A discount retail chain wants a round robot vacuum cleaner under its own label, for people in flats with hard floors and short-pile rugs. It is a cheap product. The order goes out to tender every year, so bought parts need second sources and the price must be able to fall without new tools. Two dearer versions, one that returns to a charger and one that also wipes, are to follow from the same large tools.

The robot finds its own way round furnished rooms, takes dirt from along skirtings and stays off stairs. It is started on its top or by an infrared remote control. The owner empties it daily without tools and can change the battery with a screwdriver. It works indoors, among hair and fine dust. The chain's 19 V adapter, with a 5.5 x 2.1 mm plug, charges it.

The maker assembles household appliances and has a toolroom, presses for metal and plastic, and a paint line. Its suppliers cast, turn, forge, extrude, blow-mould, wind springs, cut foam and rubber, and fit circuit boards.

| Need | Target or limit |
|---|---|
| Volume | 100,000 a year |
| Gap under furniture | 95 mm |
| Gap between chair legs, everything included | 400 mm |
| Mass, empty | 2.5 kg at most |
| Dirt held | 350 ml and 0.2 kg at least |
| Suction, inlet closed | 1.8 kPa at least |
| Exhaust filter | EPA 12 |
| Speed | 0.2 m/s at least |
| Sill crossed | 10 mm |
| Sweep beyond its own side | 10 mm at least |
| Running time at lowest suction | 90 min, at 24 W from 14.4 V |
| Straight push that signals a touch | 5 N at most |
| Safety | IEC 60335-2-2 |

**Design reasoning**

**What the floor asks**

I allow 2.25 kg for the robot. With 0.2 kg of dirt it weighs 24 N, at worst 12 N on each drive wheel. The hard cases are the sill, a bump at full speed and a stair edge.

**Design decisions**

1. **It wanders instead of mapping.** A laser turret of 15 to 20 mm on an 83 mm body would exceed the 95 mm gap, and it costs money. The robot drives at random, in spirals and along walls. It needs no wheel encoders, but cleans some places twice.

2. **Suction alone lifts the dirt.** A 35 mm brush roller would reach about 40 mm up, while the bin's underside is at 22.5. It would cost some 136 x 40 x 17.5 mm = 95 ml and leave about 300 ml, too little. I use a 65 x 10 mm slot, 5.8 mm above the floor, in a mouth 128 mm wide. A TPE lip behind it hangs 0.6 mm above the floor. Deep carpet is given up; pick-up from short-pile rugs is to be tested, and the slot lowered if it is poor.

3. **The bin sits over the slot, with the fan under its rear step.** The wheel modules leave 155 mm between them. A fan beside the bin would take nearly 80 of that. Stacked, the bin keeps about 396 ml ahead of its mesh. The battery lies behind, and the body is 330 mm across.

4. **The wheels stand 42 mm behind the middle.** On the middle line, their 74 mm arms would put the drive motors at y -74, where the side brushes' drives stand. The price is that the nose swings at 165 + 42 = 207 mm when the robot turns on the spot.

5. **Each wheel hangs on its gear case.** With the caster past a 10 mm sill and the nozzle on it, the wheels must follow by up to 4.5 x 122/41 = 13 mm. Fixed wheels would hang in the air; these arms drop 18 mm. A spring of 7.8 N, 42 mm above the pivot, gives 7.8 x 42/74 = 4.4 N at the tyre.
   - Torque: a 72 mm wheel climbing 10 mm needs 12 N x 24.9 mm = 0.30 N m. A brushed 370 motor through 56.6:1 at 70% gives 0.16 N m continuously and 0.8 N m stalled.
   - Teeth: stalled, the last pair carries 0.8/0.018 = 44 N, or 44/(7.4 x 0.8 x 0.31) = 24 MPa in the nylon pinion, about half of moist nylon's yield. Acetal and nylon gears alternate; the middle three run on 2 mm steel pins.
   - Bearings: two sintered bushes carry the 6 mm steel axle; the wheel's load puts 27 N on the outer one, or 0.75 MPa on 36 mm².

6. **A skid helps the caster.** The 17 mm roller cannot climb a 10 mm step. A 20-degree ramp, starting about 15 mm up, lifts the nose onto a flat at 5.5 mm. With that flat on the sill, the roller is raised by 4.5 x 122/138 = 4 mm and meets a step of 6 mm.

7. **Two side brushes feed the mouth.** They turn at x ±109 with a radius of 70 mm. They reach 14 mm beyond the body and inward to x 39, well inside the mouth's end at 64. Flat 300 motors through 49:1 give 151 rpm and 0.032 N m, or 0.46 N at the tips. The hubs click on, so that hair can be cleared.

8. **The air is filtered, then cools the battery.** It passes a silicone flap, the bin, a mesh and pleated EPA 12 paper, then the fan, the battery bay and the rear grille. A 58 mm impeller at 18,000 rpm has a tip speed of 55 m/s: 0.6 x 1.2 x 55² = 2.2 kPa. Its shaft needs 0.009 N m, 17 W, from a 22 W brushless motor. A fixed grille with 4.3 mm gaps guards the impeller when the bin is out; it saves a bin switch.

9. **The robot looks first and touches second.** Three infrared sensors look out through the bumper's window. The bumper moves 4 mm against two springs, and light barriers react after 1.2 mm, at 2 x (1.2 + 0.24) = 2.9 N. Three more sensors watch the floor. The front one leads the trailing roller by 42 mm, 0.15 s at full speed; just after reversing, only by 22 mm, 0.08 s.

10. **The top opens by a press.** The lid is pushed 1 mm, and a push-push latch lifts its rear edge about 6 mm. It stays open at 95 degrees, and the clear polycarbonate bin lifts out by two finger wells.

11. **Power is cut in one place.** Four 18650 cells give 14.4 V x 2.6 Ah = 37 Wh. With wheels and brushes stalled on a full battery, the robot draws 1.6 + 2 x 1.1 + 2 x 0.42 + 0.2 = 4.8 A, under the 5 A fuse. The main switch works one MOSFET ahead of all drives. Charging needs this switch on, so that the controller can watch the pack's temperature; owners must be told.

12. **The large tools allow for the sister versions.** The chassis has blind slots beside the caster for charging contacts, and pockets for a wiping plate. Neither contacts nor plate are drawn yet; their fit must be shown before the tools are cut.

**Making**

- Bin and sensor windows: moulded polycarbonate. Cases of the brush drives: moulded nylon.
- Shells, their covers and the wheels' gear cases: injection-moulded ABS, walls 1.5 to 2.5 mm, draft 0.6 to 1 degree, and 3 degrees where mould halves shut on each other. At 45 s a shot, 100,000 pieces take 1,250 hours, so one cavity is enough for a large shell.
- Gears: moulded acetal and nylon, gated clear of their thrust faces.
- Tyres: TPE moulded over nylon hubs.
- Axles and caster stem: cold-headed steel, which wastes less than turning at this volume.
- Floor lip: extruded and cut. Seals and pads: die-cut foam. Flap: die-cut silicone.
- Bought: motors, battery, filter, latch, switches, socket, bushes, pins and screws, mostly in common sizes. Second sources must still be named before the tender, above all for filter, latch and fan motor.

**Leads**

Every lead ends in a keyed plug. The two-pin plugs of wheels, brushes and arm switches have pitches of 2.5, 2 and 1.5 mm, so these three kinds cannot be mixed up. The wheel motors' leads have slack between the motor and a clip on the module cover.

**Assembly and service**

1. Fit arm plates, floor sensors, caster and nozzle to the chassis.
2. Lay in the wheel modules; add their covers, switches and springs.
3. Add brush drives, fan, collision sensors, bumper springs and switch panel.
4. Screw in the power and main boards and plug in the leads.
5. Build the top with bin, latch, lid, button and front panel. Plug in its 170 mm lead, lower it and drive six screws from below.
6. Fit the bumper, then its rim.
7. Plug in the battery from below and close its cover with two screws. Add brushes and label.

The battery and brushes come off without opening the body.

**Check against the brief**

| Target | Verdict |
|---|---|
| 100,000 a year | suits the processes; not costed, nor is it shown that the price can fall without new tools |
| 95 mm gap | met, 83 mm |
| 400 mm gap | met when driving straight, 358 mm over the bristles; to turn on the spot inside the gap, the body would need 2 x 207 = 414 mm and the bristles 2 x 230 = 460 mm, so it must back out |
| 2.5 kg | 2.25 kg estimated; to be weighed |
| 350 ml, 0.2 kg | volume met, about 396 ml; 0.2 kg allowed for in the loads |
| 1.8 kPa | 2.2 kPa worked out; to be tested |
| EPA 12 | filter met; leakage past seals to be tested |
| 0.2 m/s | 0.27 m/s worked out; to be tested on rugs |
| 10 mm sill | not met; the caster needs a push of 27 N, with only 16 N on the tyres |
| 10 mm sweep | met, 14 mm |
| 90 min at 24 W | 37.4/24 = 1.56 h, 94 min, on a new pack; 4% doesn't cover ageing, so it needs cells above 2.6 Ah; the 24 W is to be tested |
| 5 N touch | 2.9 N plus friction; to be tested |
| 19 V adapter | met, 5.5 x 2.1 mm socket; the charger takes 0.6 A at 19 V and holds 16.8 V |
| Start by button or remote | button met, on top; both remote receivers look forward, so a third is needed if tests from behind fail |
| Stairs, IEC 60335-2-2 | to be tested, once the stopping distance is worked out |

Weak spots that stay open:

- A full-speed bump carries 0.09 J; the bumper springs take 0.013 J. If the infrared sensors miss dark furniture, the bumper reaches its stop. The blow there must still be worked out, and the stop padded if it is too hard.
- The bumper slides only fore and aft, so it feels a square push on its sides poorly. The chain must say whether that will do; if not, the bumper needs sideways travel and sensors for it.
- No floor sensor looks behind the wheels. The robot should reverse only over floor that it has just crossed. The controller must hold it to that, or it needs rear floor sensors.

**The caster stops at the sill**

On the sill, grip decides, not torque. The roller's 6 mm step needs a push of about 3.3 times the caster's load, and at full drop the spring gives only about 2 N at the tyre. With the weight near the middle of the body, the caster carries 24 x 42/122 = 8.3 N and needs 27 N; the tyres carry only 16 N.

Before release, the caster needs a larger roller, the skid a lower flat, and the arms springs that lose less force as they drop; all three must be tried together on a sill, and the lower flat on rugs too. The model doesn't have these changes yet: it still has the 17 mm roller, the flat at 5.5 mm and the 7.8 N springs. The wheels climb after the caster and need a friction of 24.9/(36 - 10) = 0.96 at the edge, so the trial must also show that their treads hold there; if not, the tyres need a softer or deeper tread.

design.py (build123d, millimetres) builds the pieces and their assembly, and ends with product, the parts list, where each made piece names the folder of its shop programs. Its other words: bodies: what moves as one, the first standing still; joins: how the copies of a body hold; joints: a tree, each at 0 in the pose drawn; stops: copies that meet at the end of a range; couples: gears, screws, belts and cables; followers: pushed along until they touch; rolls: how it runs on the floor; springs: their two ends; cables: drawn only; order: each copy with the way it comes from, and how far; show: about six seconds of the product at work; along: threaded on before the wire is fixed; bends: pressed aside as the other moves; limbs: a latch, tab or flap that bends as part of its piece; yearly: how many are made in a year; spec: the ratings, loads, sizes and flows of such a product; drives: what moves each axis; tools: tool points with their payload. Part 1 of 4:

FILE: design.py
"""Round robot vacuum cleaner. The nose points to -y, its left side is +x."""

import collections
import functools
import math

from build123d import *


# ---- Mouldings and screws
HULL, WALL, THIN = 2.5, 2, 1.5  # floor, rim and the well's sides; other housings; gear cases and small covers
DRAFT, SLIGHT, SHUT_OFF = 1, 0.6, 3  # degrees; the last at edges along which a mould's halves shut on each other
COVE, ROOT = WALL / 2, WALL / 4  # radii of inside corners between walls, and at the roots of ribs
GATE_R, GATE_W, GATE_SINK = 4.5, 2, 0.6  # a gear's pin gate lies beside its thrust face, on a pip; a gate's vestige needs GATE_SINK of room
PRESS, LEAD_IN = 0.05, 0.35  # interference of press fits, and the chamfer at the mouth of a bore
PILOT, CLEAR, BOSS = 1.75, 2.5, 4.4  # for 2.2 mm thread-forming screws
BIG_PILOT, BIG_CLEAR, BIG_BOSS = 2.3, 3.2, 6  # for 2.9 mm ones
PIN_D, PIN_SEAT = 2, 1.97  # ISO 2338 dowels for gears and roller, and their seats; each is shut in at both ends
BOARD_T = 1.6

# ---- Body
RADIUS, HEIGHT = 165, 83
BASE_Z, CHAMFER_Z, SPLIT_Z = 12, 26, 47.5  # underside, top of its chamfer, joint of chassis and housing
BASE_R, NOSE_BASE_R, NOSE_R, LEDGE_Z = 149, 137, 150, 23  # the front half is set back for the bumper
SHOULDER_Z, SHOULDER_ARC, CREST_Z, CREST_R = 56, 36, 81.5, (151.5, 154)
DECK_Z, DECK_R, FLANGE_Z, GROOVE_R = 75.5, 138.5, 70.7, 143
END_Y, END_SLOPE, END_LEAN = -2, 0.7, 7  # the slanted faces behind the bumper's ends
OPEN_Y, OPEN_Z = -30, (30, 66)  # ahead of this the shells are open behind the bumper
CASE_SCREWS = [(s * x, y) for x, y in ((89, -101.5), (138, 9), (90, 115.5)) for s in (1, -1)]
CASE_WELL_D, CASE_WELL_Z = 7.3, 52
FLOOR_RIBS = [((20, -97), (85, -101), 30), ((9, -70), (9, -63), 23.5), ((-84, -63), (84, -63), 24), ((-104, 80), (104, 80), 25)]  # ends and top
STAY_ANGLES = (2, 38, 70, 110, 142, 165, 178)

# ---- Top
TOP_R, TOP_EDGE_R, TOP_EDGE_Z, SKIRT_Z = 139.5, 137, 81.5, 76.9
PANEL_Y, LID_Y = -63.9, -62.8  # the two sides of the seam
LINE_R, LINE_Y, LINE_W = 45.5, 15, 0.6  # the U-shaped line
HINGE_X, HINGE_Y, HINGE_Z, PIVOT_D, PIVOT_L = 86, -80, 77.2, 3.6, 4  # the lid's pivots
NECK_W, NECK_T, NECK_R, NECK_BACK = 22, 4.2, 17.1, 1  # goosenecks: inner radius, and the arm's back behind the axis
LID_OPEN = 95  # past upright, so that it stays open
LATCH_Y, LATCH_Z, LATCH_W, LATCH_FOOT = 94, 75.2, 5.4, 9  # the lid's striker
STRIKER_STEM, STRIKER_HEAD, STRIKER_Z = 1.6, 3.2, (67, 69.4)  # its arrowhead, from tip to shoulders, as the push latch takes it
PUSH_SIZE, PUSH_L, PUSH_SEAT_Z, PUSH_IN, PUSH_OUT = (7.8, 8), 14, 69.5, 1, 5  # pressed in, the latch lets go and lifts the lid's edge over the crest
PANEL_SCREWS = [(s * x, y) for x, y in ((40, -118), *((HINGE_X + side * (NECK_W / 2 + 3.4), -67.5) for side in (-1, 1))) for s in (1, -1)]
LID_REST = (60, 112)  # meets the deck when the lid is pressed
BUTTON_Y, BUTTON_L, BUTTON_W, BUTTON_Z, LAMP_D = -95, 37, 18, 79.4, 4
KEY_PITCH, BUTTON_FLOAT, BUTTON_STROKE, BUTTON_SPARE = 20, 0.3, 0.25, 0.2  # two tactile switches; play above, stroke, and on to the stop
KEYBOARD_Z, KEYBOARD_SIZE, KEYBOARD_HOLES = 67.9, (40, 32), [(-16, 0), (16, 0)]

# ---- Bumper
BUMPER_WALL, BUMPER_END_Y, BUMPER_TRAVEL, LIP_R, LIP_Z = 2.4, -14, 4, 144.2, 71
RIM_Z, RIM_R, RIM_FLAT_R, RIM_SCREW_R = 20.5, 144.3, 156, 158.3
RIM_SCREW_ANGLES, RIM_DIMPLE_ANGLES, RIM_SEAT_Z = (-74.3, -24.7, 24.7, 74.3), (-39.4, 39.4), 24.5
WINDOW_Z, WINDOW_R, WINDOW_END_Y, WINDOW_BEVEL, WINDOW_PLAY = (35.5, 56.5), (162.1, 164.2), -37, 0.12, 0.1
GUIDE_ANGLE, GUIDE_R, GUIDE_D = 60, 146.2, 3.4  # pegs in slots of the housing
RETURN_X, RETURN_Y, RETURN_Z, RETURN_D, RETURN_WIRE = 26, (-143.5, -122.5), 37, 8, 0.5  # return springs
CAGE_SPARE, CAGE_SLOT = 0.5, 4.4  # a cage holds each spring this much longer until the bumper's rib comes down its slot
BARRIER_X, BARRIER_Y, BARRIER_TRIP = 47, -139.2, 1.2  # light barriers, whose beam a flag clears after so much travel
BACKING_ANGLES = (-56, -40, 40, 56)  # ribs behind the window
EYE_ANGLES, EYE_R, EYE_Z, EYE_H = (0, 66, -66), 141, 44, 7  # collision sensors
EYE_BOARD = (-11, 11, -6, 15)

# ---- Underside
LABEL_Y, LABEL_D, LABEL_T, LABEL_BOSS_D, LOW_Z = 42, 55, 0.2, 66, 8.5
TROUGH_X, TROUGH_Y, TROUGH_W = (88.5, 124), -33, 28
SKID, SKID_Z = (-24.8, 24.8, -134, -76), 9.5
SKID_LOW, SKID_FLAT, SKID_SLOPE = 5.5, (-112.5, -96), 20  # the skid's ramp lifts the nose over a 13 mm sill
CHANNEL_X, CHANNEL_Y = (25, 42), (-77, -101, -142)
DOCK_X, DOCK_Y, DOCK_L, DOCK_W = 52.3, -102, 38, 15.5  # the slotted pockets beside the caster
MOP_AT, MOP_SIZE, MOP_PAD, MOP_PAD_Z = (105, 105), (15, 9), (98, 118, 92, 112), 15  # pockets for a mop, each on a step of the chamfer
ARROW_AT = (51, 98)
VENT_R, VENT_FIRST, VENT_STEP, VENT_COUNT = 156.3, 97.2, 2.8, 5
DROPS = [((0, -122), 180), ((138, -11), 36), ((-138, -11), -36)]  # floor sensors: place and turn
DROP_SIZE, DROP_SEAT_Z, DROP_FLANGE, DROP_SCREW_Y = (26, 6.8), 18, 1.5, 8.5
DROP_WALL, DROP_PANE_Z = 3, 12.3  # the black wall between lamp and receiver, which ends flush with their windows
SIDE_ANGLE, SIDE_W, SIDE_Z, SIDE_FACE_R, SIDE_T, SIDE_PITCH = 104, 40, (28, 59), 158.8, 1.8, 17  # switch panel
SIDE_BULGE = 0.5  # its ends lean as the moulds' shut-offs do, and stand out this much at the joint of the shells

# ---- Battery
HATCH = [(72, 99.4), (72, 106), (84.5, 114.5), (84.5, 175)]
HATCH_Z, HATCH_SCREW, HATCH_WELL_D = 27, (50, 121), 15
GRILLE, GRILLE_Z, GRILLE_PITCH = [(27, 111), (56, 152), (56, 175)], 18, 5
GRILLE_ROWS = [(10, 122), (14, 140)]  # slots and the row's middle
PACK_SIZE, PACK_Y, PACK_Z, PAD_T = (70, 37, 37), 125.5, 22, 3  # four 18650 cells
BAY, BAY_Z = (-41, 41, 101.5, 146), 61.1  # closed, so that the exhaust passes the pack and leaves by the grille

# ---- Nozzle
SLOT_Y, SLOT_L, SLOT_W, DUCT_Z = -22.5, 65, 10, 16.5
FRAME, FRAME_Z = [(72, -75.5), (87, -51), (87, -12)], 9.5
NOZZLE, NOZZLE_Z, NOZZLE_RAMP_Y, MOUTH = [(75, -53), (79.5, -38), (79.5, -9.5)], 5.5, -39, (-64, 64, -29.5, -16.5)
FRAME_HOOK, NOZZLE_HOOK = (53, -70.5, 12, 20), (54, -34, 7, BASE_Z + HULL)  # x, y of the face, width, height of the catch
HOOK_T, BARB, FRAME_PEG, FRAME_PEG_D = 1.2, 0.8, (66, -22), 4
STRIP_L, STRIP_Y, STRIP_T, STRIP_TOP, STRIP_BARB = 155, -12.4, 2, 8, 0.2

# ---- Wheel modules. Their own frame: x rearward and y up from the pivot, z outward from the middle of the case.
ARM_X, PIVOT_Y, PIVOT_Z, ARM_DROP = 90, -32, 28, 14
TYRE_D, TYRE_W, TYRE_X, WHEEL_Y, HUB_D, TREADS = 72, 23, 107, 42, 62, 20
ARM_HALF, ARM_ROOM = 8.75, 7.25  # half the case's width, outside and inside
WHEEL_STAGES = [(0.5, 12, 46), (0.6, 14, 38), (0.8, 17, 37), (0.8, 18, 45)]  # module, pinion, wheel
TRAIN_ANGLE, BACKLASH, SHIFT = 20, 0.12, 0.3  # pinions under 17 teeth are shifted
GEAR_LEVELS = [(6.6, 3.6, -1), (2.9, -0.7, -6.7), (-6.4, -1.4, 6.6)]  # wheel's back, its face, pinion's end
GEAR_PINS = [(-5, 11), (-8.4, 9.6), (-8.4, 9.6)]  # the ends of each pin, which is pressed into the outer half
PIN_PLAY, PIN_SLOT_L, PIN_SLOT_W = 0.05, 2.4, (2.05, 2.15)  # the inner half centres on the third pin; slots that point at it take the first, which clocks it, and the second
OUTPUT_LEVELS, PINION_L, THRUST, SHAFT_L = (-1.1, 6.9), 3.9, 0.3, 5.7  # a motor's shaft bottoms in its pinion
AXLE_D, AXLE_PLAY, AXLE_SPAN, AXLE_SHOULDER, GEAR_HEX, KNURL_D = 6, 0.05, (-8.5, 34.5), TYRE_X - ARM_X - 0.5, 7, 5
HUB_LAND = 7.5  # the straight part of the hub's bore; the axle's knurl bites into the drafted part too
AXLE_BOSS_D, AXLE_BOSS_END, BUSH_D, BUSH_L = 14, 15, 10, 6  # sintered bushes 6 x 10 x 6
TRUNNION_D, SLEEVE_D, PIVOT_PLAY, TOWER_W, TOWER_H, LUG_T = 8, 28, 0.2, 9, 43, 2
MOTOR_D, MOTOR_PITCH, MOTOR_BOSS_D, MOTOR_LENGTHS = 24.4, 17, 6.4, (30.8, 12.3)  # cans of size 370 and 300
MODULE = [(77.8, -49.5), (107, -49.5), (107, 1.8), (134.2, 1.8), (134.2, 82.2), (102.3, 82.2), (102.3, 66.5), (77.8, 66.5)]
WHEEL_SLOT_X, WHEEL_SLOT_CORNER = 105.3, 3  # the inner edge of the wheel's opening in the floor, and its outer chamfers
MODULE_SCREWS, MODULE_TOP = [(101, -52.8), (115, -1.5), (92, 69.8)], 64
SPRING_X, SPRING_Z, SPRING_D, SPRING_WIRE, SPRING_L = 84.5, 70, 5.6, 0.6, 50  # high enough to clear the module cover at full drop
EAR_D, EAR_HOLE, EAR_OUT = 4, 1.6, 1  # the ear that takes the spring's hook, and how far its hole lies behind the tower
DROP_SWITCH_X, DROP_SWITCH_PRESSED = 99.5, 9.8  # the lever's tip ends 1.4 past the latest trip (12 +- 0.8) and 1.5 short of its stop
LEAD_CLIP, LEAD_D = (103.5, -36), 1.2  # grips the motor's leads behind their slack
PLATE = [(8, -10), (8, 5), (15.5, 5), (15.5, 88), (17.8, 88), (17.8, 95), (14.8, 98)]
PLATE_SCREWS, PLATE_SINK, PLATE_SLOT = [(s * 12.7, y) for y in (9.5, 56) for s in (1, -1)], 0.3, (-9.15, 9.15, 16.5, 63)

# ---- Caster
CASTER_Y, CASTER_WELL_D, CASTER_WELL_Z, FORK_D = -90, 42, 30, 39
ROLLER_D, ROLLER_W, TRAIL = 17, 14, 10
STEM_D, STEM_Z, STEM_FLOAT, PIN_THROAT = 4, (21.5, 42), 0.45, 1.8  # the stem bottoms in the fork; the roller's pin clicks in past the throat

# ---- Side brushes. Their own frame: x from the brush toward its motor.
BRUSH_X, BRUSH_Y, BRUSH_TURNS, DISH_D = 109, -75, (48, 2), 41
BRUSH_HUB_D, TUFTS, TUFT_W, TUFT_Z = 26, 6, 3.4, (12, 15)
TUFT_PATH = [(13.2, 13.5, 3.4), (20, 10.1, 3.6), (32, 6, 4.2), (45, 3.2, 5.4), (58, 1.9, 7.2), (70, 1.3, 9)]  # radius, height, width
BRUSH_STAGES = [(0.5, 12, 42), (0.5, 12, 42), (0.5, 12, 48)]
BRUSH_SKEW, BRUSH_CASE_Z, BRUSH_EARS = 5, (25, 40.5), [(14, 17.5), (14, -17.5), (58.5, 0)]
BRUSH_GEAR_Z, BRUSH_GEAR_LEVELS, BRUSH_PIN_Z, BRUSH_PIN_L, JOURNAL_D, STUB_D = (39.4, 36), (0, -2.6, -7), (27, 26), 14, 8, 6.4
BRUSH_HUB_Z, STUB_Z = 32.6, 39.7  # the stub ends short of the cover, which leaves room for its gate
BRUSH_SQUARE, PRONG_T, PRONG_BARB, PRONG_Z = 5, 1.4, 0.55, (13.2, 15, 16)  # tip, crest and catch; the brush pulls off at 15 N

# ---- Fan and bin
FAN_SCREW_X, FAN_SEAT_Z, FAN_MOUNT_T, FAN_Z = 39.3, 18, 1.5, (27, 40.5)
FAN_FOOT_D, FAN_MOUNT_D, FAN_MOUNT_SQUEEZE = 4.8, 9, 0.2  # each foot passes its rubber washer and seats on the chassis; its gussets squeeze the washer
FAN_MOTOR_D, FAN_MOTOR_L, FAN_SHAFT_D, FAN_SHAFT_L, FAN_PITCH = 36, 14, 3, 8.6, 18  # the shaft bottoms in the impeller
IMPELLER_D, IMPELLER_Z, BLADE_H, BLADES, DISC_T, EYE_D = 58, 30.6, 6, 9, 1.2, 26
SCROLL_R, SPOUT_X, SPOUT_L = (31, 40), 16, 57.2  # the spout ends at the window of the battery's bay
GUARD_BARS, GUARD_PITCH, GUARD_T, GUARD_H = 4, 5.6, 1.3, 3  # the grille over the impeller's eye
COOLING_R, COOLING_D = 20.5, 4.5  # the impeller draws air over its motor through four holes
WELL, WELL_STEP_Y, WELL_Z = (-71, 71, -58, 64), 0, (19, 44.5)
BIN_PLAY, BIN_WALL, BIN_FEET, BIN_TOP, CHUTE_Z = 0.8, 2, 3.5, 76, 52  # 396 ml ahead of the mesh
BIN_FEET_AT, BIN_GATE = [(s * 58, y) for y in (-48, -9) for s in (1, -1)], (0, -6)  # the gate's pip stands over a dimple of the well
MESH_Y, MESH_T, FILTER_T, FILTER_W, PLEATS = 17, 2, 15, 132, 50  # 0.026 m2 of paper
CATCH_W, CATCH_Z, CATCH_BARB, LOOP_T, LOOP_BAR, LOOP_LIP, LIP_W = 10, 66, 0.85, 1.7, 3, 5, 9  # two loops of the bin's lid hook under wedges; a lip frees the rear one
GRIP_Y, GRIP_BAR, GRIP_SIZE, GRIP_DEPTH = -5, 10, 20, 14  # two finger wells over the bin's centre of mass; turned round, they meet the filter
BIN_RIBS_Y, BIN_RIB_T, BIN_RIB_H = (-40, 12, 39), 1.6, 10  # ribs keep the bin's lid flat on its gasket; the filter lies between the last two
FLAP_PEGS, FLAP_PEG_D, FLAP_T = [(-18, -14.2), (18, -14.2)], 2.6, 0.5
SEAL_T, SEAL_W, GASKET_T, GASKET_W, BAND_T, SQUEEZE = 6, 7, 2, 4, 3, 0.3  # foam: under the bin, under its lid, round the filter

# ---- Boards
MAIN_BOARD, MAIN_Z = [(30, -124), (30, -143.5), (55, -143.5), (55, -128), (78, -109), (78, -94), (52, -94), (52, -64)], 50
RECEIVER_AT = (35.2, -140.5)  # the remote's receivers hang under the board, 15 behind the window, and see 35 degrees upward
MAIN_HOLES = [(s * x, y) for x, y in ((44, -68), (64, -112)) for s in (1, -1)]
POWER_AT, POWER_Z, POWER_HOLES = (64.5, 100), 32, [(-16.5, -8.5), (16.5, 8.5), (29.5, -21)]
POWER_BOARD = [(-20, -25), (33.5, -25), (33.5, 4), (20, 4), (20, 12), (-20, 12)]
PACK_PLUG_AT = (-11, 7.5)  # on its underside, over a window in the battery's hatch

# ---- Light barrier ITR9608, long-stroke lever microswitch 20 x 10, tactile switch 6 x 6 and rocker switch 15 x 10.5
BARRIER_SIZE, BARRIER_SLOT = (13, 6, 10.8), (5, 7.5)
SUB_MICROSWITCH_LEVER_HX = -8.6  # lever's hinge along x
SUB_MICROSWITCH_LEVER_HY = 7.6  # lever's hinge above the mounting holes
SUB_MICROSWITCH_LEVER_REACH = 16  # lever's length from its hinge
SUB_MICROSWITCH_LEVER_LIFT = 22  # lever's slope at rest
SUB_MICROSWITCH_LEVER_WIDE = 3.6  # lever width
SUB_MICROSWITCH_LEVER_ROLLER = 0  # roller diameter, 0 for a plain lever
SUB_MICROSWITCH_LEVER_RISE = 0  # roller's axis above the lever
SUB_MICROSWITCH_LEVER_L = 19.8  # case length
SUB_MICROSWITCH_LEVER_H = 10.2  # case height
SUB_MICROSWITCH_LEVER_T = 6.4  # case thickness
SUB_MICROSWITCH_LEVER_BELOW = 2.9  # mounting holes above the case's foot
SUB_MICROSWITCH_LEVER_PITCH = 9.5  # between the mounting holes
SUB_MICROSWITCH_LEVER_HOLE = 2.35  # mounting hole
SUB_MICROSWITCH_LEVER_PX = -2.5  # plunger from the middle, along x
SUB_MICROSWITCH_LEVER_PD = 2  # plunger diameter
SUB_MICROSWITCH_LEVER_TX = [-8, 0.8, 8]  # terminals along x
SUB_MICROSWITCH_LEVER_TERM_W = 3.2  # terminal width
SUB_MICROSWITCH_LEVER_TERM_L = 6.4  # terminal length
SUB_MICROSWITCH_LEVER_TERM_T = 0.5  # terminal thickness
SUB_MICROSWITCH_LEVER_EYE = 1.6  # hole in the terminal, 0 for none
TACT_SWITCH_W = 6  # body, both ways
TACT_SWITCH_H = 5  # height of the button's top over the board
TACT_SWITCH_HB = 3.5  # height of the body over the board
TACT_SWITCH_BUTTON = 3.5  # button diameter
TACT_SWITCH_RIM = 5  # height of the button's round part; below H if a square head for a cap stands on it
TACT_SWITCH_SQ = 0.0  # side of the square head, 0 if none
TACT_SWITCH_PX = 8  # terminals apart along x, middle of hole or pad
TACT_SWITCH_PY = 4.5  # terminals apart along y
TACT_SWITCH_LEG = 0.7  # terminal width
TACT_SWITCH_PIN = 0  # terminal length below the board's top, 0 for surface mount
TACT_SWITCH_SPAN = 9  # width over the terminals
ROCKER_SWITCH_L = 15  # rim length, in front of the panel
ROCKER_SWITCH_W = 10.5  # rim width
ROCKER_SWITCH_RIM = 1.5  # rim thickness
ROCKER_SWITCH_CUT_L = 13.5  # cut-out length
ROCKER_SWITCH_CUT_W = 8.5  # cut-out width
ROCKER_SWITCH_PANEL_MIN = 0.8  # thinnest panel
ROCKER_SWITCH_PANEL_MAX = 2  # thickest panel
ROCKER_SWITCH_DEPTH = 10.5  # body depth behind the panel's front, without the tabs
ROCKER_SWITCH_TILT = 11  # tilt of the rocker to either side
ROCKER_SWITCH_TAB_W = 2.8  # width of the push-on tabs
ROCKER_SWITCH_TAB_L = 6  # length of the tabs
ROCKER_SWITCH_TABS = [[0, 0], [5, 0]]  # tabs' places, x and y

SIDES = (1, -1)
FLOOR_Z = BASE_Z + HULL
BIN_LID_Z = BIN_TOP + (1 - SQUEEZE) * GASKET_T
LID_PUSH = math.degrees(PUSH_IN / (LATCH_Y - HINGE_Y))


# ---- Sketches and features that many pieces use

def polar(r, angle):
    return r * math.cos(math.radians(angle)), r * math.sin(math.radians(angle))


def bearing(r, angle):
    """The point at r from the middle, so many degrees to the left of the nose."""
    return polar(r, angle - 90)


def twin(half):
    """A symmetric outline from its left half, which runs from front to rear."""
    return [*half, *((-x, y) for x, y in reversed(half))]


def inset(points, by):
    """An anticlockwise polygon with every side moved inward."""
    moved = []
    for a, b, c in zip(points[-1:] + points[:-1], points, points[1:] + points[:1]):
        m, n = (Vector(p[1] - q[1], q[0] - p[0]).normalized() for p, q in ((a, b), (b, c)))
        moved.append(tuple(Vector(b) + (m + n) * (by / (1 + m.dot(n))))[:2])
    return moved


def outline(points, radius=0):
    turn = sum(a[0] * b[1] - a[1] * b[0] for a, b in zip(points, points[1:] + points[:1]))
    with BuildSketch() as sketch:
        Polygon(*(points if turn > 0 else points[::-1]), align=None)
        if radius:
            fillet(sketch.vertices(), radius)
    return sketch.sketch


def rect(x0, x1, y0, y1, radius=0, grow=0):
    return outline([(x0 - grow, y0 - grow), (x1 + grow, y0 - grow), (x1 + grow, y1 + grow), (x0 - grow, y1 + grow)], radius and radius + grow)


def pad(length, width, at=(0, 0), radius=0):
    return rect(at[0] - length / 2, at[0] + length / 2, at[1] - width / 2, at[1] + width / 2, radius)


def oval(length, width, at=(0, 0), turn=0):
    with BuildSketch() as sketch:
        with Locations(at):
            SlotOverall(length, width, rotation=turn)
    return sketch.sketch


def discs(*circles):
    """Circles (centre, radius) as one sketch."""
    with BuildSketch() as sketch:
        for centre, radius in circles:
            with Locations(centre):
                Circle(radius)
    return sketch.sketch


def hexagon(flats):
    with BuildSketch() as sketch:
        RegularPolygon(flats / 2, 6, major_radius=False)
    return sketch.sketch


def profile(points, rounds=None):
    """A closed section. A third number makes the way to that point an arc of that radius. rounds: the radii of corners, by their place in the list."""
    with BuildSketch() as sketch:
        with BuildLine():
            for a, b in zip(points, points[1:] + points[:1]):
                RadiusArc(a[:2], b[:2], b[2]) if len(b) == 3 else Line(a[:2], b)
        make_face()
        for k, radius in (rounds or {}).items():
            fillet(sketch.vertices().sort_by_distance(points[k][:2])[0], radius)
    return sketch.sketch


def drawn(sketch, z0, z1, angle=0):
    """The sketch at height z0, extruded to z1; its sides lean in by the angle."""
    height = abs(z1 - z0)
    with BuildPart() as prism:
        if angle and len(sketch.edges()) == len(sketch.edges().filter_by(GeomType.LINE)) > 4:  # keeps inside corners sharp
            top = sketch.wire().offset_2d(-height * math.tan(math.radians(angle)), kind=Kind.INTERSECTION)
            loft([sketch, Pos(0, 0, height) * Face(top)], ruled=True)
        else:
            extrude(sketch, height, dir=(0, 0, 1), taper=angle)
    return Pos(0, 0, z0) * (prism.part if z1 > z0 else prism.part.mirror(Plane.XY))


def across(sketch, x0, x1):
    """A section drawn in y and z, extruded along x."""
    return Plane.YZ * drawn(sketch, x0, x1)


def turned(points, rounds=None):
    """A section drawn in radius and height, revolved about z."""
    with BuildPart() as body:
        revolve(Plane.XZ * profile(points, rounds), Axis.Z)
    return body.part


def post(d, z0, z1, angle=0, at=(0, 0)):
    """A round of diameter d at z0 that grows by the angle on its way to z1: a boss from its tip, a hole from its floor."""
    far = d / 2 + abs(z1 - z0) * math.tan(math.radians(angle))
    return Pos(*at) * turned([(0, z0), (d / 2, z0), (far, z1), (0, z1)])


def lead_in(d, mouth, way, at=(0, 0)):
    """The chamfer of a bore of diameter d, which runs up (1) or down (-1) from its mouth."""
    return post(d - 0.2, mouth + way * (LEAD_IN + 0.1), mouth, 45, at)


def rib(sketch, z_tip, z_root):
    """A rib whose sketch is its root."""
    return drawn(sketch, z_root, z_tip, SLIGHT)


def level(edges, z):
    """Those of the edges that lie flat at that height."""
    return [edge for edge in edges if all(abs((edge @ k).Z - z) < 0.001 for k in (0, 0.5, 1))]


def eased(shape, z, radius=COVE):
    """The shape with its edges at that height rounded; as a pocket, it leaves a round inside corner."""
    with BuildPart() as body:
        add(shape)
        fillet(level(body.edges(), z), radius)
    return body.part


def both(*shapes):
    return [copy for shape in shapes for copy in (shape, shape.mirror(Plane.YZ))]


def rear_region(y, slope, by=0):
    """All that lies behind two slanted faces, which meet the rim at y."""
    return outline(inset(twin([(RADIUS - 35, y - 35 * slope), (RADIUS + 35, y + 35 * slope), (RADIUS + 35, 200)]), by))


def end_corners(shell):
    """The upright inside corners of the walls at which the bumper ends."""
    return [edge for edge in shell.edges() if abs(edge.center().X) > NOSE_R - 5 and abs(edge.center().Y - END_Y) < 15 and abs((edge @ 1 - edge @ 0).Z) > 10 and edge.is_interior]


def flat(sketch, thickness, holes=(), d=CLEAR):
    """A piece of sheet or a bare board."""
    with BuildPart() as sheet:
        extrude(sketch, thickness)
        if holes:
            with Locations(*holes):
                Hole(d / 2)
    return sheet.part


# ---- Gears

def teeth(module, count, shift=0):
    """Involute spur teeth, 20 degrees; one tooth points along x."""
    pitch, pressure = module * count / 2, math.radians(20)
    base, tip, root = pitch * math.cos(pressure), pitch + module * (1 + shift), pitch - module * (1.25 - shift)
    at_pitch = (module * (math.pi / 2 + 2 * shift * math.tan(pressure)) - BACKLASH * module) / (2 * pitch)

    def half(r):
        roll = math.acos(min(base / r, 1))
        return math.degrees(at_pitch + math.tan(pressure) - pressure - math.tan(roll) + roll)

    start = base if base > root + 0.15 else root
    flank = (start, (start + tip) / 2, tip)
    step, foot = 360 / count, half(start)
    with BuildLine() as tooth:
        for way in SIDES:
            ThreePointArc(*(polar(r, way * half(r)) for r in flank))
            if start > root:
                Line(polar(root, way * foot), polar(start, way * foot))
        Line(polar(tip, -half(tip)), polar(tip, half(tip)))
        Line(polar(root, foot), polar(root, step - foot))
    face = Face(Wire([edge.rotate(Axis.Z, k * step) for k in range(count) for edge in tooth.edges()]))
    return face if face.normal_at().Z > 0 else -face


def pinion_teeth(stage):
    return teeth(stage[0], stage[1], SHIFT * (stage[1] < 17))


def wheel_teeth(stage):
    return teeth(stage[0], stage[2], -SHIFT * (stage[1] < 17))


def centres_apart(stage):
    return stage[0] * (stage[1] + stage[2]) / 2


def casing_radius(stage):
    return stage[0] * (stage[2] / 2 + 1) + 0.7 + THIN


def meshed(centres, stages, output=0):
    """The turn of each shaft, from the motor's to the output's, at which all teeth mesh."""
    turns = [output]
    for (_, small, large), driver, driven in zip(stages[::-1], centres[-2::-1], centres[::-1]):
        line = math.degrees(math.atan2(driver[1] - driven[1], driver[0] - driven[0]))
        turns.insert(0, (line + 180 - 180 / small + (line - turns[0]) * large / small) % (360 / small))
    return turns


def meeting(a, ra, b, rb, side=1):
    """The point ra from a and rb from b, to the left (1) or right (-1) of the way from a to b."""
    d = math.dist(a, b)
    angle = math.atan2(b[1] - a[1], b[0] - a[0]) + side * math.acos((ra**2 + d**2 - rb**2) / (2 * ra * d))
    return a[0] + ra * math.cos(angle), a[1] + ra * math.sin(angle)


def coring(inner, outer, mouth, floor):
    """A ring groove that keeps the walls of a gear or roller even."""
    lean = abs(mouth - floor) * math.tan(math.radians(2))
    return turned([(inner, mouth), (outer, mouth), (outer - lean, floor), (inner + lean, floor)])


def compound_gear(driven, driving, levels):
    """The wheel of one stage and the pinion of the next."""
    back, face, end = levels
    way = math.copysign(1, face - back)
    with BuildPart() as gear:
        add(drawn(wheel_teeth(driven), back, face))
        add(drawn(pinion_teeth(driving), face, end))
        add(post(BOSS + 0.2, back - way * THRUST, face))
        add(post(BOSS - 0.6, face, end + way * THRUST))
        if abs(face - back) > 3:
            add(coring(2.6, driven[0] * (driven[2] / 2 - 4), back, face - way * WALL), mode=Mode.SUBTRACT)
            add(post(GATE_W, back, face - way * WALL / 2, DRAFT, (GATE_R, 0)))  # the gate's pip
        if driving[1] >= 17:
            add(coring(2.3, driving[0] * (driving[1] / 2 - 3), end, face), mode=Mode.SUBTRACT)
        Hole(PIN_D / 2 + 0.06)
    return gear.part


AXLE = (WHEEL_Y - PIVOT_Y, TYRE_D / 2 - PIVOT_Z)
GEAR_1 = polar(centres_apart(WHEEL_STAGES[0]), TRAIN_ANGLE)
GEAR_2 = polar(centres_apart(WHEEL_STAGES[0]) + centres_apart(WHEEL_STAGES[1]), TRAIN_ANGLE)
GEAR_3 = meeting(GEAR_2, centres_apart(WHEEL_STAGES[2]), AXLE, centres_apart(WHEEL_STAGES[3]))
WHEEL_SHAFTS = [(0, 0), GEAR_1, GEAR_2, GEAR_3, AXLE]
WHEEL_TURNS = meshed(WHEEL_SHAFTS, WHEEL_STAGES)
CASING = [13, *map(casing_radius, WHEEL_STAGES)]
ARM_SCREWS = [(-7.4, 13.7), *(meeting(GEAR_3, CASING[3] + 2.4, AXLE, CASING[4] + 2.4, side) for side in SIDES)]
WHEEL_MOTOR_SCREWS = [polar(MOTOR_PITCH / 2, TRAIN_ANGLE + 90 * side) for side in SIDES]
DROPPED = Vector(AXLE).rotate(Axis.Z, -ARM_DROP) + Vector(PIVOT_Y, PIVOT_Z)  # the axle's y and z at full drop
TOWER_REACH = PIVOT_Y + Vector(TOWER_W / 2, TOWER_H).rotate(Axis.Z, -ARM_DROP).X  # its top corner at full drop
EAR_FACE = SPRING_X - ARM_X + THIN / 2  # the side of the spring's ear toward the joint of the halves
DROP_SWITCH_Y = TOWER_REACH + DROP_SWITCH_PRESSED
SWITCH_SCREW, SWITCH_PEG = ((DROP_SWITCH_X + s * SUB_MICROSWITCH_LEVER_PITCH / 2, DROP_SWITCH_Y) for s in SIDES)
BRUSH_SHAFTS = [(sum(map(centres_apart, BRUSH_STAGES[k:])), 0) for k in range(4)]
BRUSH_HEADINGS = (180 + BRUSH_SKEW, -BRUSH_SKEW)
BRUSH_DRIVES = [Location((s * BRUSH_X, BRUSH_Y), heading) for s, heading in zip(SIDES, BRUSH_HEADINGS)]
BRUSH_GEAR_TURNS = [meshed(BRUSH_SHAFTS, BRUSH_STAGES, turn - heading) for turn, heading in zip(BRUSH_TURNS, BRUSH_HEADINGS)]
DROP_PLACES = [Location(at, turn) for at, turn in DROPS]
EYE_PLACES = [Location(bearing(EYE_R, angle), angle) for angle in EYE_ANGLES]
SIDE_PLANE = Plane((*bearing(SIDE_FACE_R, SIDE_ANGLE), sum(SIDE_Z) / 2), x_dir=(*polar(1, SIDE_ANGLE), 0), z_dir=(*bearing(1, SIDE_ANGLE), 0))
SIDE_TURN = Rot(0, 0, SIDE_ANGLE - 90)  # lays +x through the switch panel


# ---- Chassis. The forms take the depth below the outer skin: 0 is the outside, HULL (the dish) or WALL (the pockets) the inside.

def rear_dish(t, top, rounds=None):
    return turned([(0, BASE_Z + t), (BASE_R - 0.4 * t, BASE_Z + t), (RADIUS - 1 - t, CHAMFER_Z + 0.4 * t), (RADIUS - t + (top - SPLIT_Z) / 21.5, top), (0, top)], rounds)


def under_skid(t):
    """All below the skid, which slopes down from the nose and up again beside the caster."""
    (front, rear), nose, tail = SKID_FLAT, -NOSE_BASE_R - 5, SKID[3] + 4
    rise = (front - nose) * math.tan(math.radians(SKID_SLOPE))
    section = outline([(nose, 0), (nose, SKID_LOW + rise + t), (front, SKID_LOW + t), (rear, SKID_LOW + t), (tail, SKID_Z + t), (tail, 0)])
    return across(section, -CHANNEL_X[0] - 0.5 - t, CHANNEL_X[0] + 0.5 + t)


def chassis_dish(t):
    top, nose = SPLIT_Z + t, min(t, WALL)  # the bumper shields the nose, which is thinner
    wall = NOSE_BASE_R + 3 - nose
    front = turned([(0, BASE_Z + t), (NOSE_BASE_R - 0.5 * t, BASE_Z + t), (wall, BASE_Z + 4 + 0.3 * t), (wall + 0.2, LEDGE_Z + nose),
                    (NOSE_R - nose, LEDGE_Z + nose), (NOSE_R + 0.4 - nose, top), (0, top)], {2: COVE, 4: ROOT} if t else {3: ROOT})
    sag, label = BASE_Z - LOW_Z, (LABEL_BOSS_D - t) / 2
    arc = (TROUGH_W**2 / 4 + sag**2) / (2 * sag)
    trough = across(discs(((TROUGH_Y, LOW_Z + arc), arc - t)), *TROUGH_X) & drawn(rect(*TROUGH_X, TROUGH_Y - 20, TROUGH_Y + 20, grow=-t), BASE_Z + t + 0.5, LOW_Z - 1, 8)
    with BuildPart() as dish:
        add(rear_dish(t, top, {2: 1.5 * COVE} if t == HULL else None) & drawn(rear_region(END_Y, END_SLOPE, t), top, 0, DRAFT))
        add(front)
        add(both(trough))  # room for the wheel motors
        add(both(drawn(rect(*MOP_PAD, 4, grow=-t), CHAMFER_Z + t, MOP_PAD_Z + t, DRAFT),
                 drawn(oval(MOP_SIZE[0] + 2 * (WALL - t), MOP_SIZE[1] + 2 * (WALL - t), MOP_AT), MOP_PAD_Z + t + 1, BASE_Z + t, 3)))
        add(Pos(0, LABEL_Y) * turned([(0, LOW_Z + t), (label - 4.5, LOW_Z + t), (label, BASE_Z + t), (label + 1, BASE_Z + t), (label + 1, BASE_Z + t + 1), (0, BASE_Z + t + 1)],
                                     {1 if t else 2: COVE}))
        add(drawn(rect(*SKID[:3], SKID[3] - 4 * t, 4, grow=-t), BASE_Z + t, SKID_LOW - 0.5 + t, 10))
        add(under_skid(t), mode=Mode.SUBTRACT)
        add(post(CASTER_WELL_D + 5 - t, SKID_Z + t, BASE_Z + t, 15, (0, CASTER_Y)))
    return dish.part


def dock_pocket(t):
    """Round at the front, and nearly square at the rear."""
    with BuildSketch() as pocket:
        add(oval(DOCK_L + 2 * t, DOCK_W + 2 * t, (DOCK_X, DOCK_Y), 90))
        add(rect(DOCK_X - DOCK_W / 2, DOCK_X + DOCK_W / 2, DOCK_Y, DOCK_Y + DOCK_L / 2, 2, grow=t))
    return pocket.sketch


def deep_pockets(t):
    """The battery's hatch and the brushes' dishes."""
    return [eased(drawn(outline(inset(twin(HATCH), -0.2 - t)), BASE_Z - 1, HATCH_Z + t, SLIGHT), HATCH_Z + t, ROOT),
            *both(eased(post(DISH_D - 7 + 2 * t, LEDGE_Z + t, BASE_Z - 1, 17.5, (BRUSH_X, BRUSH_Y)), LEDGE_Z + t))]


def battery_bay(t):
    return eased(drawn(rect(*BAY, 3, grow=t), HATCH_Z - 1, BAY_Z + t, SLIGHT), BAY_Z + t, COVE + t)


def other_pockets(t):
    under, (near, knee, far) = SKID_LOW - 1, CHANNEL_Y
    channel = across(outline([(near + 4 * t, BASE_Z + t - 0.1), (knee, BASE_Z + 1.6 + t), (far + 10, BASE_Z + 1.6 + t), (far, BASE_Z + 5 + t), (far, under), (near + 4 * t, under)]),
                     CHANNEL_X[0] - t, CHANNEL_X[1] + t)
    return [
        eased(post(CASTER_WELL_D - 0.8 + 2 * t, CASTER_WELL_Z + t, under, DRAFT, (0, CASTER_Y)), CASTER_WELL_Z + t, COVE + t),
        *(place * drawn(pad(DROP_SIZE[0] + 0.6 + 2 * t, DROP_SIZE[1] + 0.6 + 2 * t), under, DROP_PANE_Z + t, DRAFT) for place in DROP_PLACES),
        post_oval(SLOT_L + 2 * SEAL_W - 2 + 2 * t, SLOT_W + 2 * SEAL_W - 2 + 2 * t, BASE_Z - 1, DUCT_Z - WALL + t),  # lifts the seat of the inlet seal
        *(post(CASE_WELL_D - 0.8 + 2 * t, CASE_WELL_Z + t, under, SLIGHT, at) for at in CASE_SCREWS),
        *both(post(5.4 + 2 * t, FAN_SEAT_Z - WALL + t, under, DRAFT, (FAN_SCREW_X, LABEL_Y)),
              Pos(ARM_X, 0) * drawn(outline(inset(twin(PLATE), -0.25 - t)), BASE_Z - 1, BASE_Z + THIN + t),
              drawn(oval(MOP_SIZE[0] + 2 * t, MOP_SIZE[1] + 2 * t, MOP_AT), BASE_Z - 0.5, BASE_Z + 3 + t, 3),
              drawn(dock_pocket(t), BASE_Z - 0.5, BASE_Z + 1.2 + t, 3),
              *(drawn(oval(DOCK_L - 7 + 2 * t, 2.8 + 2 * t, (DOCK_X + s * 2.8, DOCK_Y), 90), BASE_Z, BASE_Z + 4 + t, DRAFT) for s in SIDES),
              channel),
    ]


def chassis_pockets(t):
    """All that is sunk into the underside."""
    return [*deep_pockets(t), battery_bay(t), *other_pockets(t)]


def side_half_width(z):
    return SIDE_W / 2 + SIDE_BULGE - abs(z - SPLIT_Z) * math.tan(math.radians(SHUT_OFF))


def side_notch(mouth, floor):
    half = side_half_width(SPLIT_Z) + 0.4
    return SIDE_TURN * drawn(rect(SIDE_FACE_R - 6, 175, -half, half), mouth, floor, SHUT_OFF)


def chassis_notches():
    """Cut into the rim from above: the open front and the seat of the switch panel."""
    return [drawn(rect(-170, 170, -170, OPEN_Y), SPLIT_Z + 1, OPEN_Z[0], SHUT_OFF), side_notch(SPLIT_Z + 1, SIDE_Z[0])]


def bearing_notches():
    """The arm's trunnion and motor sleeve run in these, half in the chassis and half in the module cover."""
    pivot = (PIVOT_Y, PIVOT_Z)
    return [across(discs((pivot, (TRUNNION_D + PIVOT_PLAY) / 2)), MODULE[0][0] - 1, ARM_X - ARM_HALF), across(discs((pivot, (SLEEVE_D + PIVOT_PLAY) / 2)), MODULE[1][0] - 4, MODULE[1][0] + 1)]


def hook_slot(hook, grow=0):
    x, y, width, _ = hook
    return rect(x - width / 2 - 0.4, x + width / 2 + 0.4, y - 0.1, y + HOOK_T + BARB + 0.4, grow=grow)


def exhaust_window():
    """The fan blows through this into the battery's bay."""
    return drawn(rect(SPOUT_X, SCROLL_R[1], BAY[2] - 4, BAY[2] + 2), HATCH_Z - 1, FAN_Z[1], DRAFT) - spout_room(0)


def spout_room(sill):
    """Ahead of the window the bay's wall leans back, so that the mould shuts on a slope across it."""
    foot, top = BAY[2] - WALL - 0.1, FAN_Z[1] + 1
    lintel = foot + (top - HATCH_Z) * math.tan(math.radians(SHUT_OFF))
    side = outline([(foot - 5, sill), (foot, sill), (foot, HATCH_Z), (lintel, top), (lintel + 0.3, BAY_Z + WALL), (foot - 5, BAY_Z + WALL)])
    return across(side, 0, BAY[1] + 5) & rib(rect(SPOUT_X - 2.5, SCROLL_R[1] + 2.5, foot - 4, BAY[3]), sill, BAY_Z + WALL)


def spring_cage():
    """A trough between a rear wall and two cheeks."""
    (front, rear), reach, top = RETURN_Y, RETURN_D / 2 + 0.3, RETURN_Z + RETURN_D / 2
    cheeks = front - CAGE_SPARE
    with BuildPart() as cage:
        add(rib(rect(-reach - 2, reach + 2, cheeks - 2, rear + 2), top, BASE_Z))
        add([rib(rect(-reach, reach, cheeks, rear), BASE_Z, top), rib(pad(CAGE_SLOT, 8, (0, cheeks)), BASE_Z, top)], mode=Mode.SUBTRACT)
        add(rib(rect(-0.9, 0.9, front + BUMPER_TRAVEL + 1, rear + 1), RETURN_Z - RETURN_D / 2 - 0.1, BASE_Z))
    return Pos(RETURN_X, 0) * cage.part

@functools.cache
def make_chassis():
    envelope = chassis_dish(WALL / 2) + post(2 * (RADIUS - WALL), SPLIT_Z, HEIGHT)
    floor = FLOOR_Z - 0.3
    x_in, x_out = MODULE[0][0], MODULE[3][0]
    with BuildPart() as chassis:
        add(chassis_dish(0))
        add(chassis_dish(HULL), mode=Mode.SUBTRACT)
        fillet(end_corners(chassis.part), COVE)
        # Ribs that stiffen the rim
        stays = [Rot(0, 0, angle) * rib(rect(RADIUS - 11, RADIUS, -0.9, 0.9), SPLIT_Z + 4, BASE_Z) for angle in STAY_ANGLES]
        add([stay & rear_dish(WALL / 2, SPLIT_Z) for stay in stays])
        fillet([edge for edge in chassis.edges(Select.NEW) if edge.length > 8], ROOT)
        # Wheel bays with the lower half bearings
        bay = drawn(outline(MODULE), LOW_Z, PIVOT_Z, SLIGHT) - drawn(outline(inset(MODULE, WALL), 1.5), PIVOT_Z, LOW_Z, SLIGHT)
        add(both(bay & envelope))
        fillet(chassis.edges(Select.NEW), 0.9 * COVE)
        fillet([edge for edge in level(chassis.edges().filter_by(GeomType.CIRCLE), FLOOR_Z) if edge.radius > NOSE_BASE_R and 50 < edge.length < 200], COVE)  # the floor's rim
        add(both(*(notch & drawn(outline(inset(MODULE, -1)), LOW_Z, SPLIT_Z) for notch in bearing_notches())), mode=Mode.SUBTRACT)
        # Ribs that carry the caster and tie the wheel bays
        for start, end, top in FLOOR_RIBS:
            run = Vector(end) - Vector(start)
            fin = Location(start, math.degrees(math.atan2(run.Y, run.X))) * rib(rect(0, run.length, -0.9, 0.9), top, SKID_LOW) & envelope
            add(both(fin) if start[0] > 0 else fin)
            if roots := [edge for edge in level(chassis.edges(Select.NEW), FLOOR_Z) if edge.length > 50]:
                fillet(roots, ROOT)
        add([pocket & envelope for pocket in deep_pockets(WALL)])
        fillet(level(chassis.edges(Select.NEW), FLOOR_Z), COVE)
        fillet(level(chassis.edges().filter_by(GeomType.CIRCLE), HATCH_Z + WALL), 0.6 * COVE)
        add(battery_bay(WALL))
        fillet(level(chassis.edges(Select.NEW), HATCH_Z + WALL), COVE)
        add([pocket & envelope for pocket in other_pockets(WALL)])
        fillet([edge for edge in chassis.edges(Select.NEW) if edge.length > 20 and edge.center().Z > FLOOR_Z + 0.5], ROOT)  # where ribs and bays stand on the pockets
        # Bosses
        brush_ears = [tuple((BRUSH_DRIVES[0] * Pos(*ear)).position)[:2] for ear in BRUSH_EARS]
        drop_screws = [tuple((place * Pos(0, DROP_SCREW_Y)).position)[:2] for place in DROP_PLACES]
        bosses = [*(((s * x, y), PIVOT_Z, 9) for x, y in MODULE_SCREWS for s in SIDES),
                  *(((s * x, y), BRUSH_CASE_Z[1] - THIN, 8) for x, y in brush_ears for s in SIDES),
                  *((at, MAIN_Z, 8) for at in MAIN_HOLES),
                  *(((POWER_AT[0] + x, POWER_AT[1] + y), POWER_Z, 7) for x, y in POWER_HOLES),
                  *((bearing(EYE_R, angle), EYE_Z, 9) for angle in EYE_ANGLES),
                  *((at, DROP_SEAT_Z + DROP_FLANGE, 5.8) for at in drop_screws)]
        add([post(BOSS, top, SKID_LOW, SLIGHT, at) & envelope for at, top, _ in bosses])
        add(both(*(rib(pad(2.4, 4, (x, y + 2.4 * (1 if y < WHEEL_Y else -1))), PIVOT_Z - 0.5, BASE_Z) & envelope for x, y in MODULE_SCREWS)))
        add(both(*(post(BOSS, BASE_Z + 10, floor, SLIGHT, (ARM_X + x, y)) for x, y in PLATE_SCREWS),
                 post(BIG_BOSS, HATCH_Z + 11, HATCH_Z + 1, DRAFT, HATCH_SCREW)))
        add(post(STEM_D + 4, STEM_Z[1], CASTER_WELL_Z + 1, DRAFT, (0, CASTER_Y)))
        fillet(chassis.edges(Select.NEW), COVE)
        # Seats of the sensors; cheeks and fences keep their boards and hoods from turning
        eye_seat = [rib(pad(2 * EYE_BOARD[1] + 1, 1.8, (0, 1)), EYE_Z, BASE_Z), *both(rib(rect(EYE_BOARD[1] - 0.25, EYE_BOARD[1] + 1.85, -5, 1.9), EYE_Z + 5, BASE_Z))]
        add([place * wall & envelope for place in EYE_PLACES for wall in eye_seat])
        fence, board_z = DROP_BOARD[0][1] - 0.05, DROP_SEAT_Z + DROP_FLANGE
        drop_seat = [drawn(pad(DROP_SIZE[0] + 4, DROP_SIZE[1] + 4), SKID_LOW, DROP_SEAT_Z, DRAFT), rib(rect(-10, 10, fence - 1.7, fence + 0.1), board_z + BOARD_T, SKID_LOW),
                     drawn(pad(DROP_WALL - 0.4, DROP_SIZE[1] + 3), DROP_SEAT_Z, board_z, DRAFT)]
        add([place * wall & envelope for place in DROP_PLACES for wall in drop_seat])
        # The bumper springs' seats
        add(both(spring_cage() & envelope))
        # Collars for the frame's hooks
        add(both(drawn(hook_slot(FRAME_HOOK, 1.6), floor, FRAME_HOOK[3], DRAFT)))
        # The rim's ribs stand above it and centre the housing
        add([stay & post(2 * (RADIUS - HULL - 0.25), SPLIT_Z - 1, SPLIT_Z + 4, -2) for stay in stays])
        groove = SIDE_W / 2 + 3.3
        add([SIDE_TURN * rib(rect(SIDE_FACE_R - SIDE_T - 2.2, RADIUS, *sorted((s * (SIDE_W / 2 + 0.5), s * (groove + 2)))), SPLIT_Z - 1, BASE_Z) & envelope for s in SIDES])
        add(SIDE_TURN * rib(rect(SIDE_FACE_R - SIDE_T - 0.3, SIDE_FACE_R + 0.3, -groove, groove), SIDE_Z[0], SPLIT_Z), mode=Mode.SUBTRACT)

        add(chassis_pockets(0), mode=Mode.SUBTRACT)
        add(chassis_notches()[1], mode=Mode.SUBTRACT)
        add(chassis_notches()[0] - post(2 * (NOSE_R - WALL - 0.3), 0, SPLIT_Z + 2), mode=Mode.SUBTRACT)
        # Openings for wheels, arms and axle bosses
        half_slot = AXLE_BOSS_D / 2 + 0.9
        side, front, rear, corner = x_out - WALL, MODULE[2][1] + WALL, MODULE[4][1] - WALL, WHEEL_SLOT_CORNER
        opening = outline([(WHEEL_SLOT_X, front), (side - corner, front), (side, front + corner), (side, rear - corner), (side - corner, rear), (WHEEL_SLOT_X, rear)])
        add(both(drawn(opening, PIVOT_Z, 5, SLIGHT),
                 drawn(rect(ARM_X + PLATE_SLOT[0], ARM_X + PLATE_SLOT[1], PLATE[1][1] + 1, PLATE_SLOT[3] + 1), BASE_Z + 6, BASE_Z, SLIGHT),
                 drawn(rect(ARM_X - AXLE_BOSS_END - 0.6, ARM_X + AXLE_BOSS_END + 1, WHEEL_Y - half_slot, WHEEL_Y + half_slot), PIVOT_Z + 1, BASE_Z, SLIGHT)), mode=Mode.SUBTRACT)
        half_x, half_y = PACK_SIZE[0] / 2, PACK_SIZE[1] / 2  # ribs in the bay centre the pack and let the air past it
        spans = [(BAY[2] - 0.6, PACK_Y - half_y), (PACK_Y + half_y, BAY[3] + 0.6)]
        fins = [*(rect(half_x, BAY[1] + 0.6, PACK_Y + 7 * s - 0.9, PACK_Y + 7 * s + 0.9) for s in SIDES), *(rect(8.1, 9.9, *span) for span in spans)]
        add(both(*(rib(fin, HATCH_Z + 1, BAY_Z + 1) for fin in fins)))
        fillet([edge for edge in chassis.edges(Select.NEW) if edge.length > PACK_SIZE[2] / 2], ROOT)
        add([exhaust_window(), spout_room(FAN_Z[0] - 0.2),
             Pos(*POWER_AT) * drawn(pad(17, 8, PACK_PLUG_AT, 1), HATCH_Z - 1, HATCH_Z + WALL)], mode=Mode.SUBTRACT)  # the battery is plugged in from below
        add(drawn(oval(SLOT_L + 3.7, SLOT_W + 3.7, (0, SLOT_Y)), DUCT_Z, BASE_Z - 1, SLIGHT), mode=Mode.SUBTRACT)
        cells = both(drawn(rect(DROP_WALL / 2, DROP_SIZE[0] / 2, -DROP_SIZE[1] / 2, DROP_SIZE[1] / 2, grow=0.2), DROP_SEAT_Z, DROP_PANE_Z - 0.5, SLIGHT))
        add([place * cell for place in DROP_PLACES for cell in cells], mode=Mode.SUBTRACT)
        add(both(drawn(hook_slot(FRAME_HOOK), FRAME_HOOK[3], BASE_Z - 1, SLIGHT), drawn(hook_slot(NOZZLE_HOOK), BASE_Z - 1, FLOOR_Z + 1),
                 post(JOURNAL_D + 4.3, LEDGE_Z - 1, LEDGE_Z + 3, at=(BRUSH_X, BRUSH_Y)),
                 Pos(*ARROW_AT) * drawn(outline(twin([(1, -7), (1, -3.6), (3.2, -3.6), (0.3, 0)])), BASE_Z - 1, BASE_Z + 0.3)), mode=Mode.SUBTRACT)
        add([Location(bearing(VENT_R, angle), angle) * drawn(pad(5.6, 5.5), BASE_Z, SIDE_Z[0], SLIGHT) for angle in (VENT_FIRST + k * VENT_STEP for k in range(VENT_COUNT))], mode=Mode.SUBTRACT)
        # Screw holes
        add([post(PILOT, top - depth, top + 1, at=at) for at, top, depth in bosses], mode=Mode.SUBTRACT)
        add([post(BIG_CLEAR, CASE_WELL_Z - 1, CASE_WELL_Z + 3, at=at) for at in CASE_SCREWS], mode=Mode.SUBTRACT)
        add(both(*(post(PILOT, BASE_Z, BASE_Z + 8.6, at=(ARM_X + x, y)) for x, y in PLATE_SCREWS), post(BIG_PILOT, HATCH_Z - 1, HATCH_Z + 9, at=HATCH_SCREW),
                 post(CLEAR, BASE_Z, FAN_SEAT_Z + 1, at=(FAN_SCREW_X, LABEL_Y)), post(FRAME_PEG_D, BASE_Z, FLOOR_Z, at=FRAME_PEG)), mode=Mode.SUBTRACT)
        add([post(STEM_D + 0.2, CASTER_WELL_Z - 1, STEM_Z[1] + 1, at=(0, CASTER_Y)), lead_in(STEM_D + 0.2, STEM_Z[1], -1, (0, CASTER_Y))], mode=Mode.SUBTRACT)
    return chassis.part


def post_oval(length, width, z_root, z_tip):
    """A collar round the suction duct."""
    return drawn(oval(length, width, (0, SLOT_Y)), z_root, z_tip, DRAFT)


# ---- Upper housing, lid and front panel

def housing_dome(t):
    low, deck = SPLIT_Z - t, min(t, WALL)  # the lid and the bumper shield the deck, which is thinner
    rear = turned([(0, low), (RADIUS - t, low), (RADIUS - 0.2 - t, SHOULDER_Z), (CREST_R[1] - 0.45 * t, CREST_Z - t, t - SHOULDER_ARC),
                   (CREST_R[0] + 0.3 * t, CREST_Z - t), (GROOVE_R + 0.3 * t, DECK_Z - deck), (0, DECK_Z - deck)])
    front = turned([(0, low), (NOSE_R + 0.4 - deck, low), (NOSE_R - deck, FLANGE_Z - deck), (DECK_R + 0.2 - deck, FLANGE_Z - deck), (DECK_R - deck, DECK_Z - deck), (0, DECK_Z - deck)],
                   dict.fromkeys((2, 4) if t else (3,), COVE))
    with BuildPart() as dome:
        add(rear & drawn(rear_region(END_Y, END_SLOPE, t), low, HEIGHT + 1, END_LEAN))
        add(front)
    return dome.part


def tub(grow, top, lift, radius):
    """The stepped shape of the bin and of its well; grow moves the sides, lift the floors; radius: of the floors' edges."""
    (low, high), lean = (z + lift for z in WELL_Z), math.tan(math.radians(SLIGHT))
    riser = [(WELL_STEP_Y + grow + (z - DECK_Z) * lean, z) for z in (low, high)]
    side = profile([(-RADIUS, low), *riser, (RADIUS, high), (RADIUS, top), (-RADIUS, top)], {1: radius + COVE, 2: 2 * COVE + WALL - radius})
    with BuildPart() as shape:
        add(drawn(rect(*WELL, 7, grow + (top - DECK_Z) * lean), top, low - 1, SLIGHT))
        add(across(side, -RADIUS, RADIUS), mode=Mode.INTERSECT)
        fillet([edge for edge in level(shape.edges(), low) if edge.center().Y < WELL[2] + 7], radius)  # it runs on up the step and round the upper floor
    return shape.part


def housing_pockets(t, top):
    """The bin's well, room for the bin's two catches, and the push latch's seat."""
    half, floor = CATCH_W / 2 + LOOP_BAR + 1.5, CATCH_Z - LOOP_BAR - 1.5 - t
    spans = (WELL[3] - 5, WELL[3] + LOOP_T + LOOP_LIP + 1), (WELL[2] - 1.9, WELL[2] + 5)
    with BuildPart() as well:
        add(tub(t, top, -min(t, WALL), COVE + min(t, WALL)))
        add([eased(drawn(rect(-half, half, *span, 1.5, t), top, floor, SLIGHT), floor, COVE + t) for span in spans])
        if t == HULL:
            fillet([edge for edge in well.edges(Select.NEW) if edge.center().Z < top - 1], 1.5 * COVE)
    return [well.part, drawn(rect(-6.5, 6.5, LATCH_Y - LATCH_FOOT - 1.5, LATCH_Y + 6, 1, min(t, WALL)), top, PUSH_SEAT_Z - min(t, WALL), SLIGHT)]


def housing_notches():
    """Cut into the rim from below: the open front and the seat of the switch panel."""
    return [drawn(rect(-170, 170, -170, OPEN_Y), SPLIT_Z - 1, OPEN_Z[1], SHUT_OFF) - post(2 * (NOSE_R - WALL - 0.3), 0, HEIGHT), side_notch(SPLIT_Z - 1, SIDE_Z[1] + 0.1)]


@functools.cache
def make_upper_housing():
    roof, tip = DECK_Z - 1, CASE_WELL_Z + WALL
    envelope = housing_dome(WALL / 2)
    guide = bearing(GUIDE_R, GUIDE_ANGLE)
    with BuildPart() as housing:
        add(housing_dome(0))
        add(housing_dome(HULL), mode=Mode.SUBTRACT)
        fillet([edge for edge in end_corners(housing.part) if edge.length > 20], COVE)
        add(housing_notches(), mode=Mode.SUBTRACT)
        add(housing_pockets(HULL, roof))
        fillet(level(housing.edges(Select.NEW), DECK_Z - WALL), COVE)
        add([post(BIG_BOSS, tip, HEIGHT, SLIGHT, at) & envelope for at in CASE_SCREWS])
        add([post(BOSS, KEYBOARD_Z + BOARD_T, roof, DRAFT, (x, BUTTON_Y + y)) for x, y in KEYBOARD_HOLES])
        # Fingers over the bumper springs
        add(both(rib(pad(2, 6, (RETURN_X, RETURN_Y[1] - 6)), RETURN_Z + RETURN_D / 2 + 0.3, roof)))
        # Saddles of the lid's pivots with ribs under them, and slots for the goosenecks and the bumper's pegs, ribs and flags
        span = NECK_W + 2 * PIVOT_L
        add(both(*(rib(pad(1.8, 34, (HINGE_X + s * (NECK_W / 2 + 7), HINGE_Y + 5)), DECK_Z - 7, roof) for s in SIDES)))
        fillet([edge for edge in level(housing.edges(Select.NEW), DECK_Z - WALL) if edge.length > 29], ROOT)
        add(both(drawn(pad(span + 3.6, PIVOT_D + 4, (HINGE_X, HINGE_Y)), roof, HINGE_Z + 1.2, DRAFT)))
        add(both(drawn(pad(span + 0.8, PIVOT_D + 0.3, (HINGE_X, HINGE_Y)), HINGE_Z + 1.2, HINGE_Z - PIVOT_D / 2 - 0.05, DRAFT),
                 drawn(rect(HINGE_X - NECK_W / 2, HINGE_X + NECK_W / 2, HINGE_Y - 4, LID_Y + NECK_T + 0.4, grow=0.35), HINGE_Z + 2, DECK_Z - 3, SLIGHT),
                 drawn(rect(BARRIER_X - 2.5, BARRIER_X + 2.5, -NOSE_R, BARRIER_Y + BUMPER_TRAVEL + 2.5), FLANGE_Z + 1, OPEN_Z[1] - 1, DRAFT),
                 drawn(rect(RETURN_X - 2.6, RETURN_X + 2.6, -NOSE_R - 1, RETURN_Y[0] + BUMPER_TRAVEL + 1), FLANGE_Z + 1, OPEN_Z[1] - 1, DRAFT),
                 drawn(oval(GUIDE_D + 0.1 + BUMPER_TRAVEL, GUIDE_D + 0.1, (guide[0], guide[1] + BUMPER_TRAVEL / 2), 90), FLANGE_Z - 3, FLANGE_Z + 1)), mode=Mode.SUBTRACT)
        add([*housing_pockets(0, DECK_Z + 0.5), post(4.6, WELL_Z[0] - 0.4, WELL_Z[0], at=BIN_GATE)], mode=Mode.SUBTRACT)
        # Openings for both seals, the switches and the latch
        add([drawn(oval(SLOT_L + 2 * SEAL_W + 2, SLOT_W + 2 * SEAL_W + 2, (0, SLOT_Y)), WELL_Z[0] - 3, WELL_Z[0] + 1), post(EYE_D + 2 * SEAL_W + 2, WELL_Z[1] - 3, WELL_Z[1] + 1, at=(0, LABEL_Y)),
             drawn(pad(12, KEY_PITCH + 10, (0, BUTTON_Y), 2), DECK_Z - 3, DECK_Z + 1),
             drawn(pad(PUSH_SIZE[0] + 0.1, PUSH_SIZE[1] + 0.1, (0, LATCH_Y)), PUSH_SEAT_Z - 3, PUSH_SEAT_Z + 1)], mode=Mode.SUBTRACT)
        add([hole for at in CASE_SCREWS for hole in (post(BIG_PILOT, tip, tip + 9, at=at), post(BIG_PILOT - 0.3, DECK_Z - 3, tip + 9, SLIGHT, at))], mode=Mode.SUBTRACT)
        add([post(CLEAR, DECK_Z - 3, DECK_Z + 1, at=at) for at in PANEL_SCREWS], mode=Mode.SUBTRACT)
        add([post(PILOT, KEYBOARD_Z, DECK_Z + 1, at=(x, BUTTON_Y + y)) for x, y in KEYBOARD_HOLES], mode=Mode.SUBTRACT)
    return housing.part
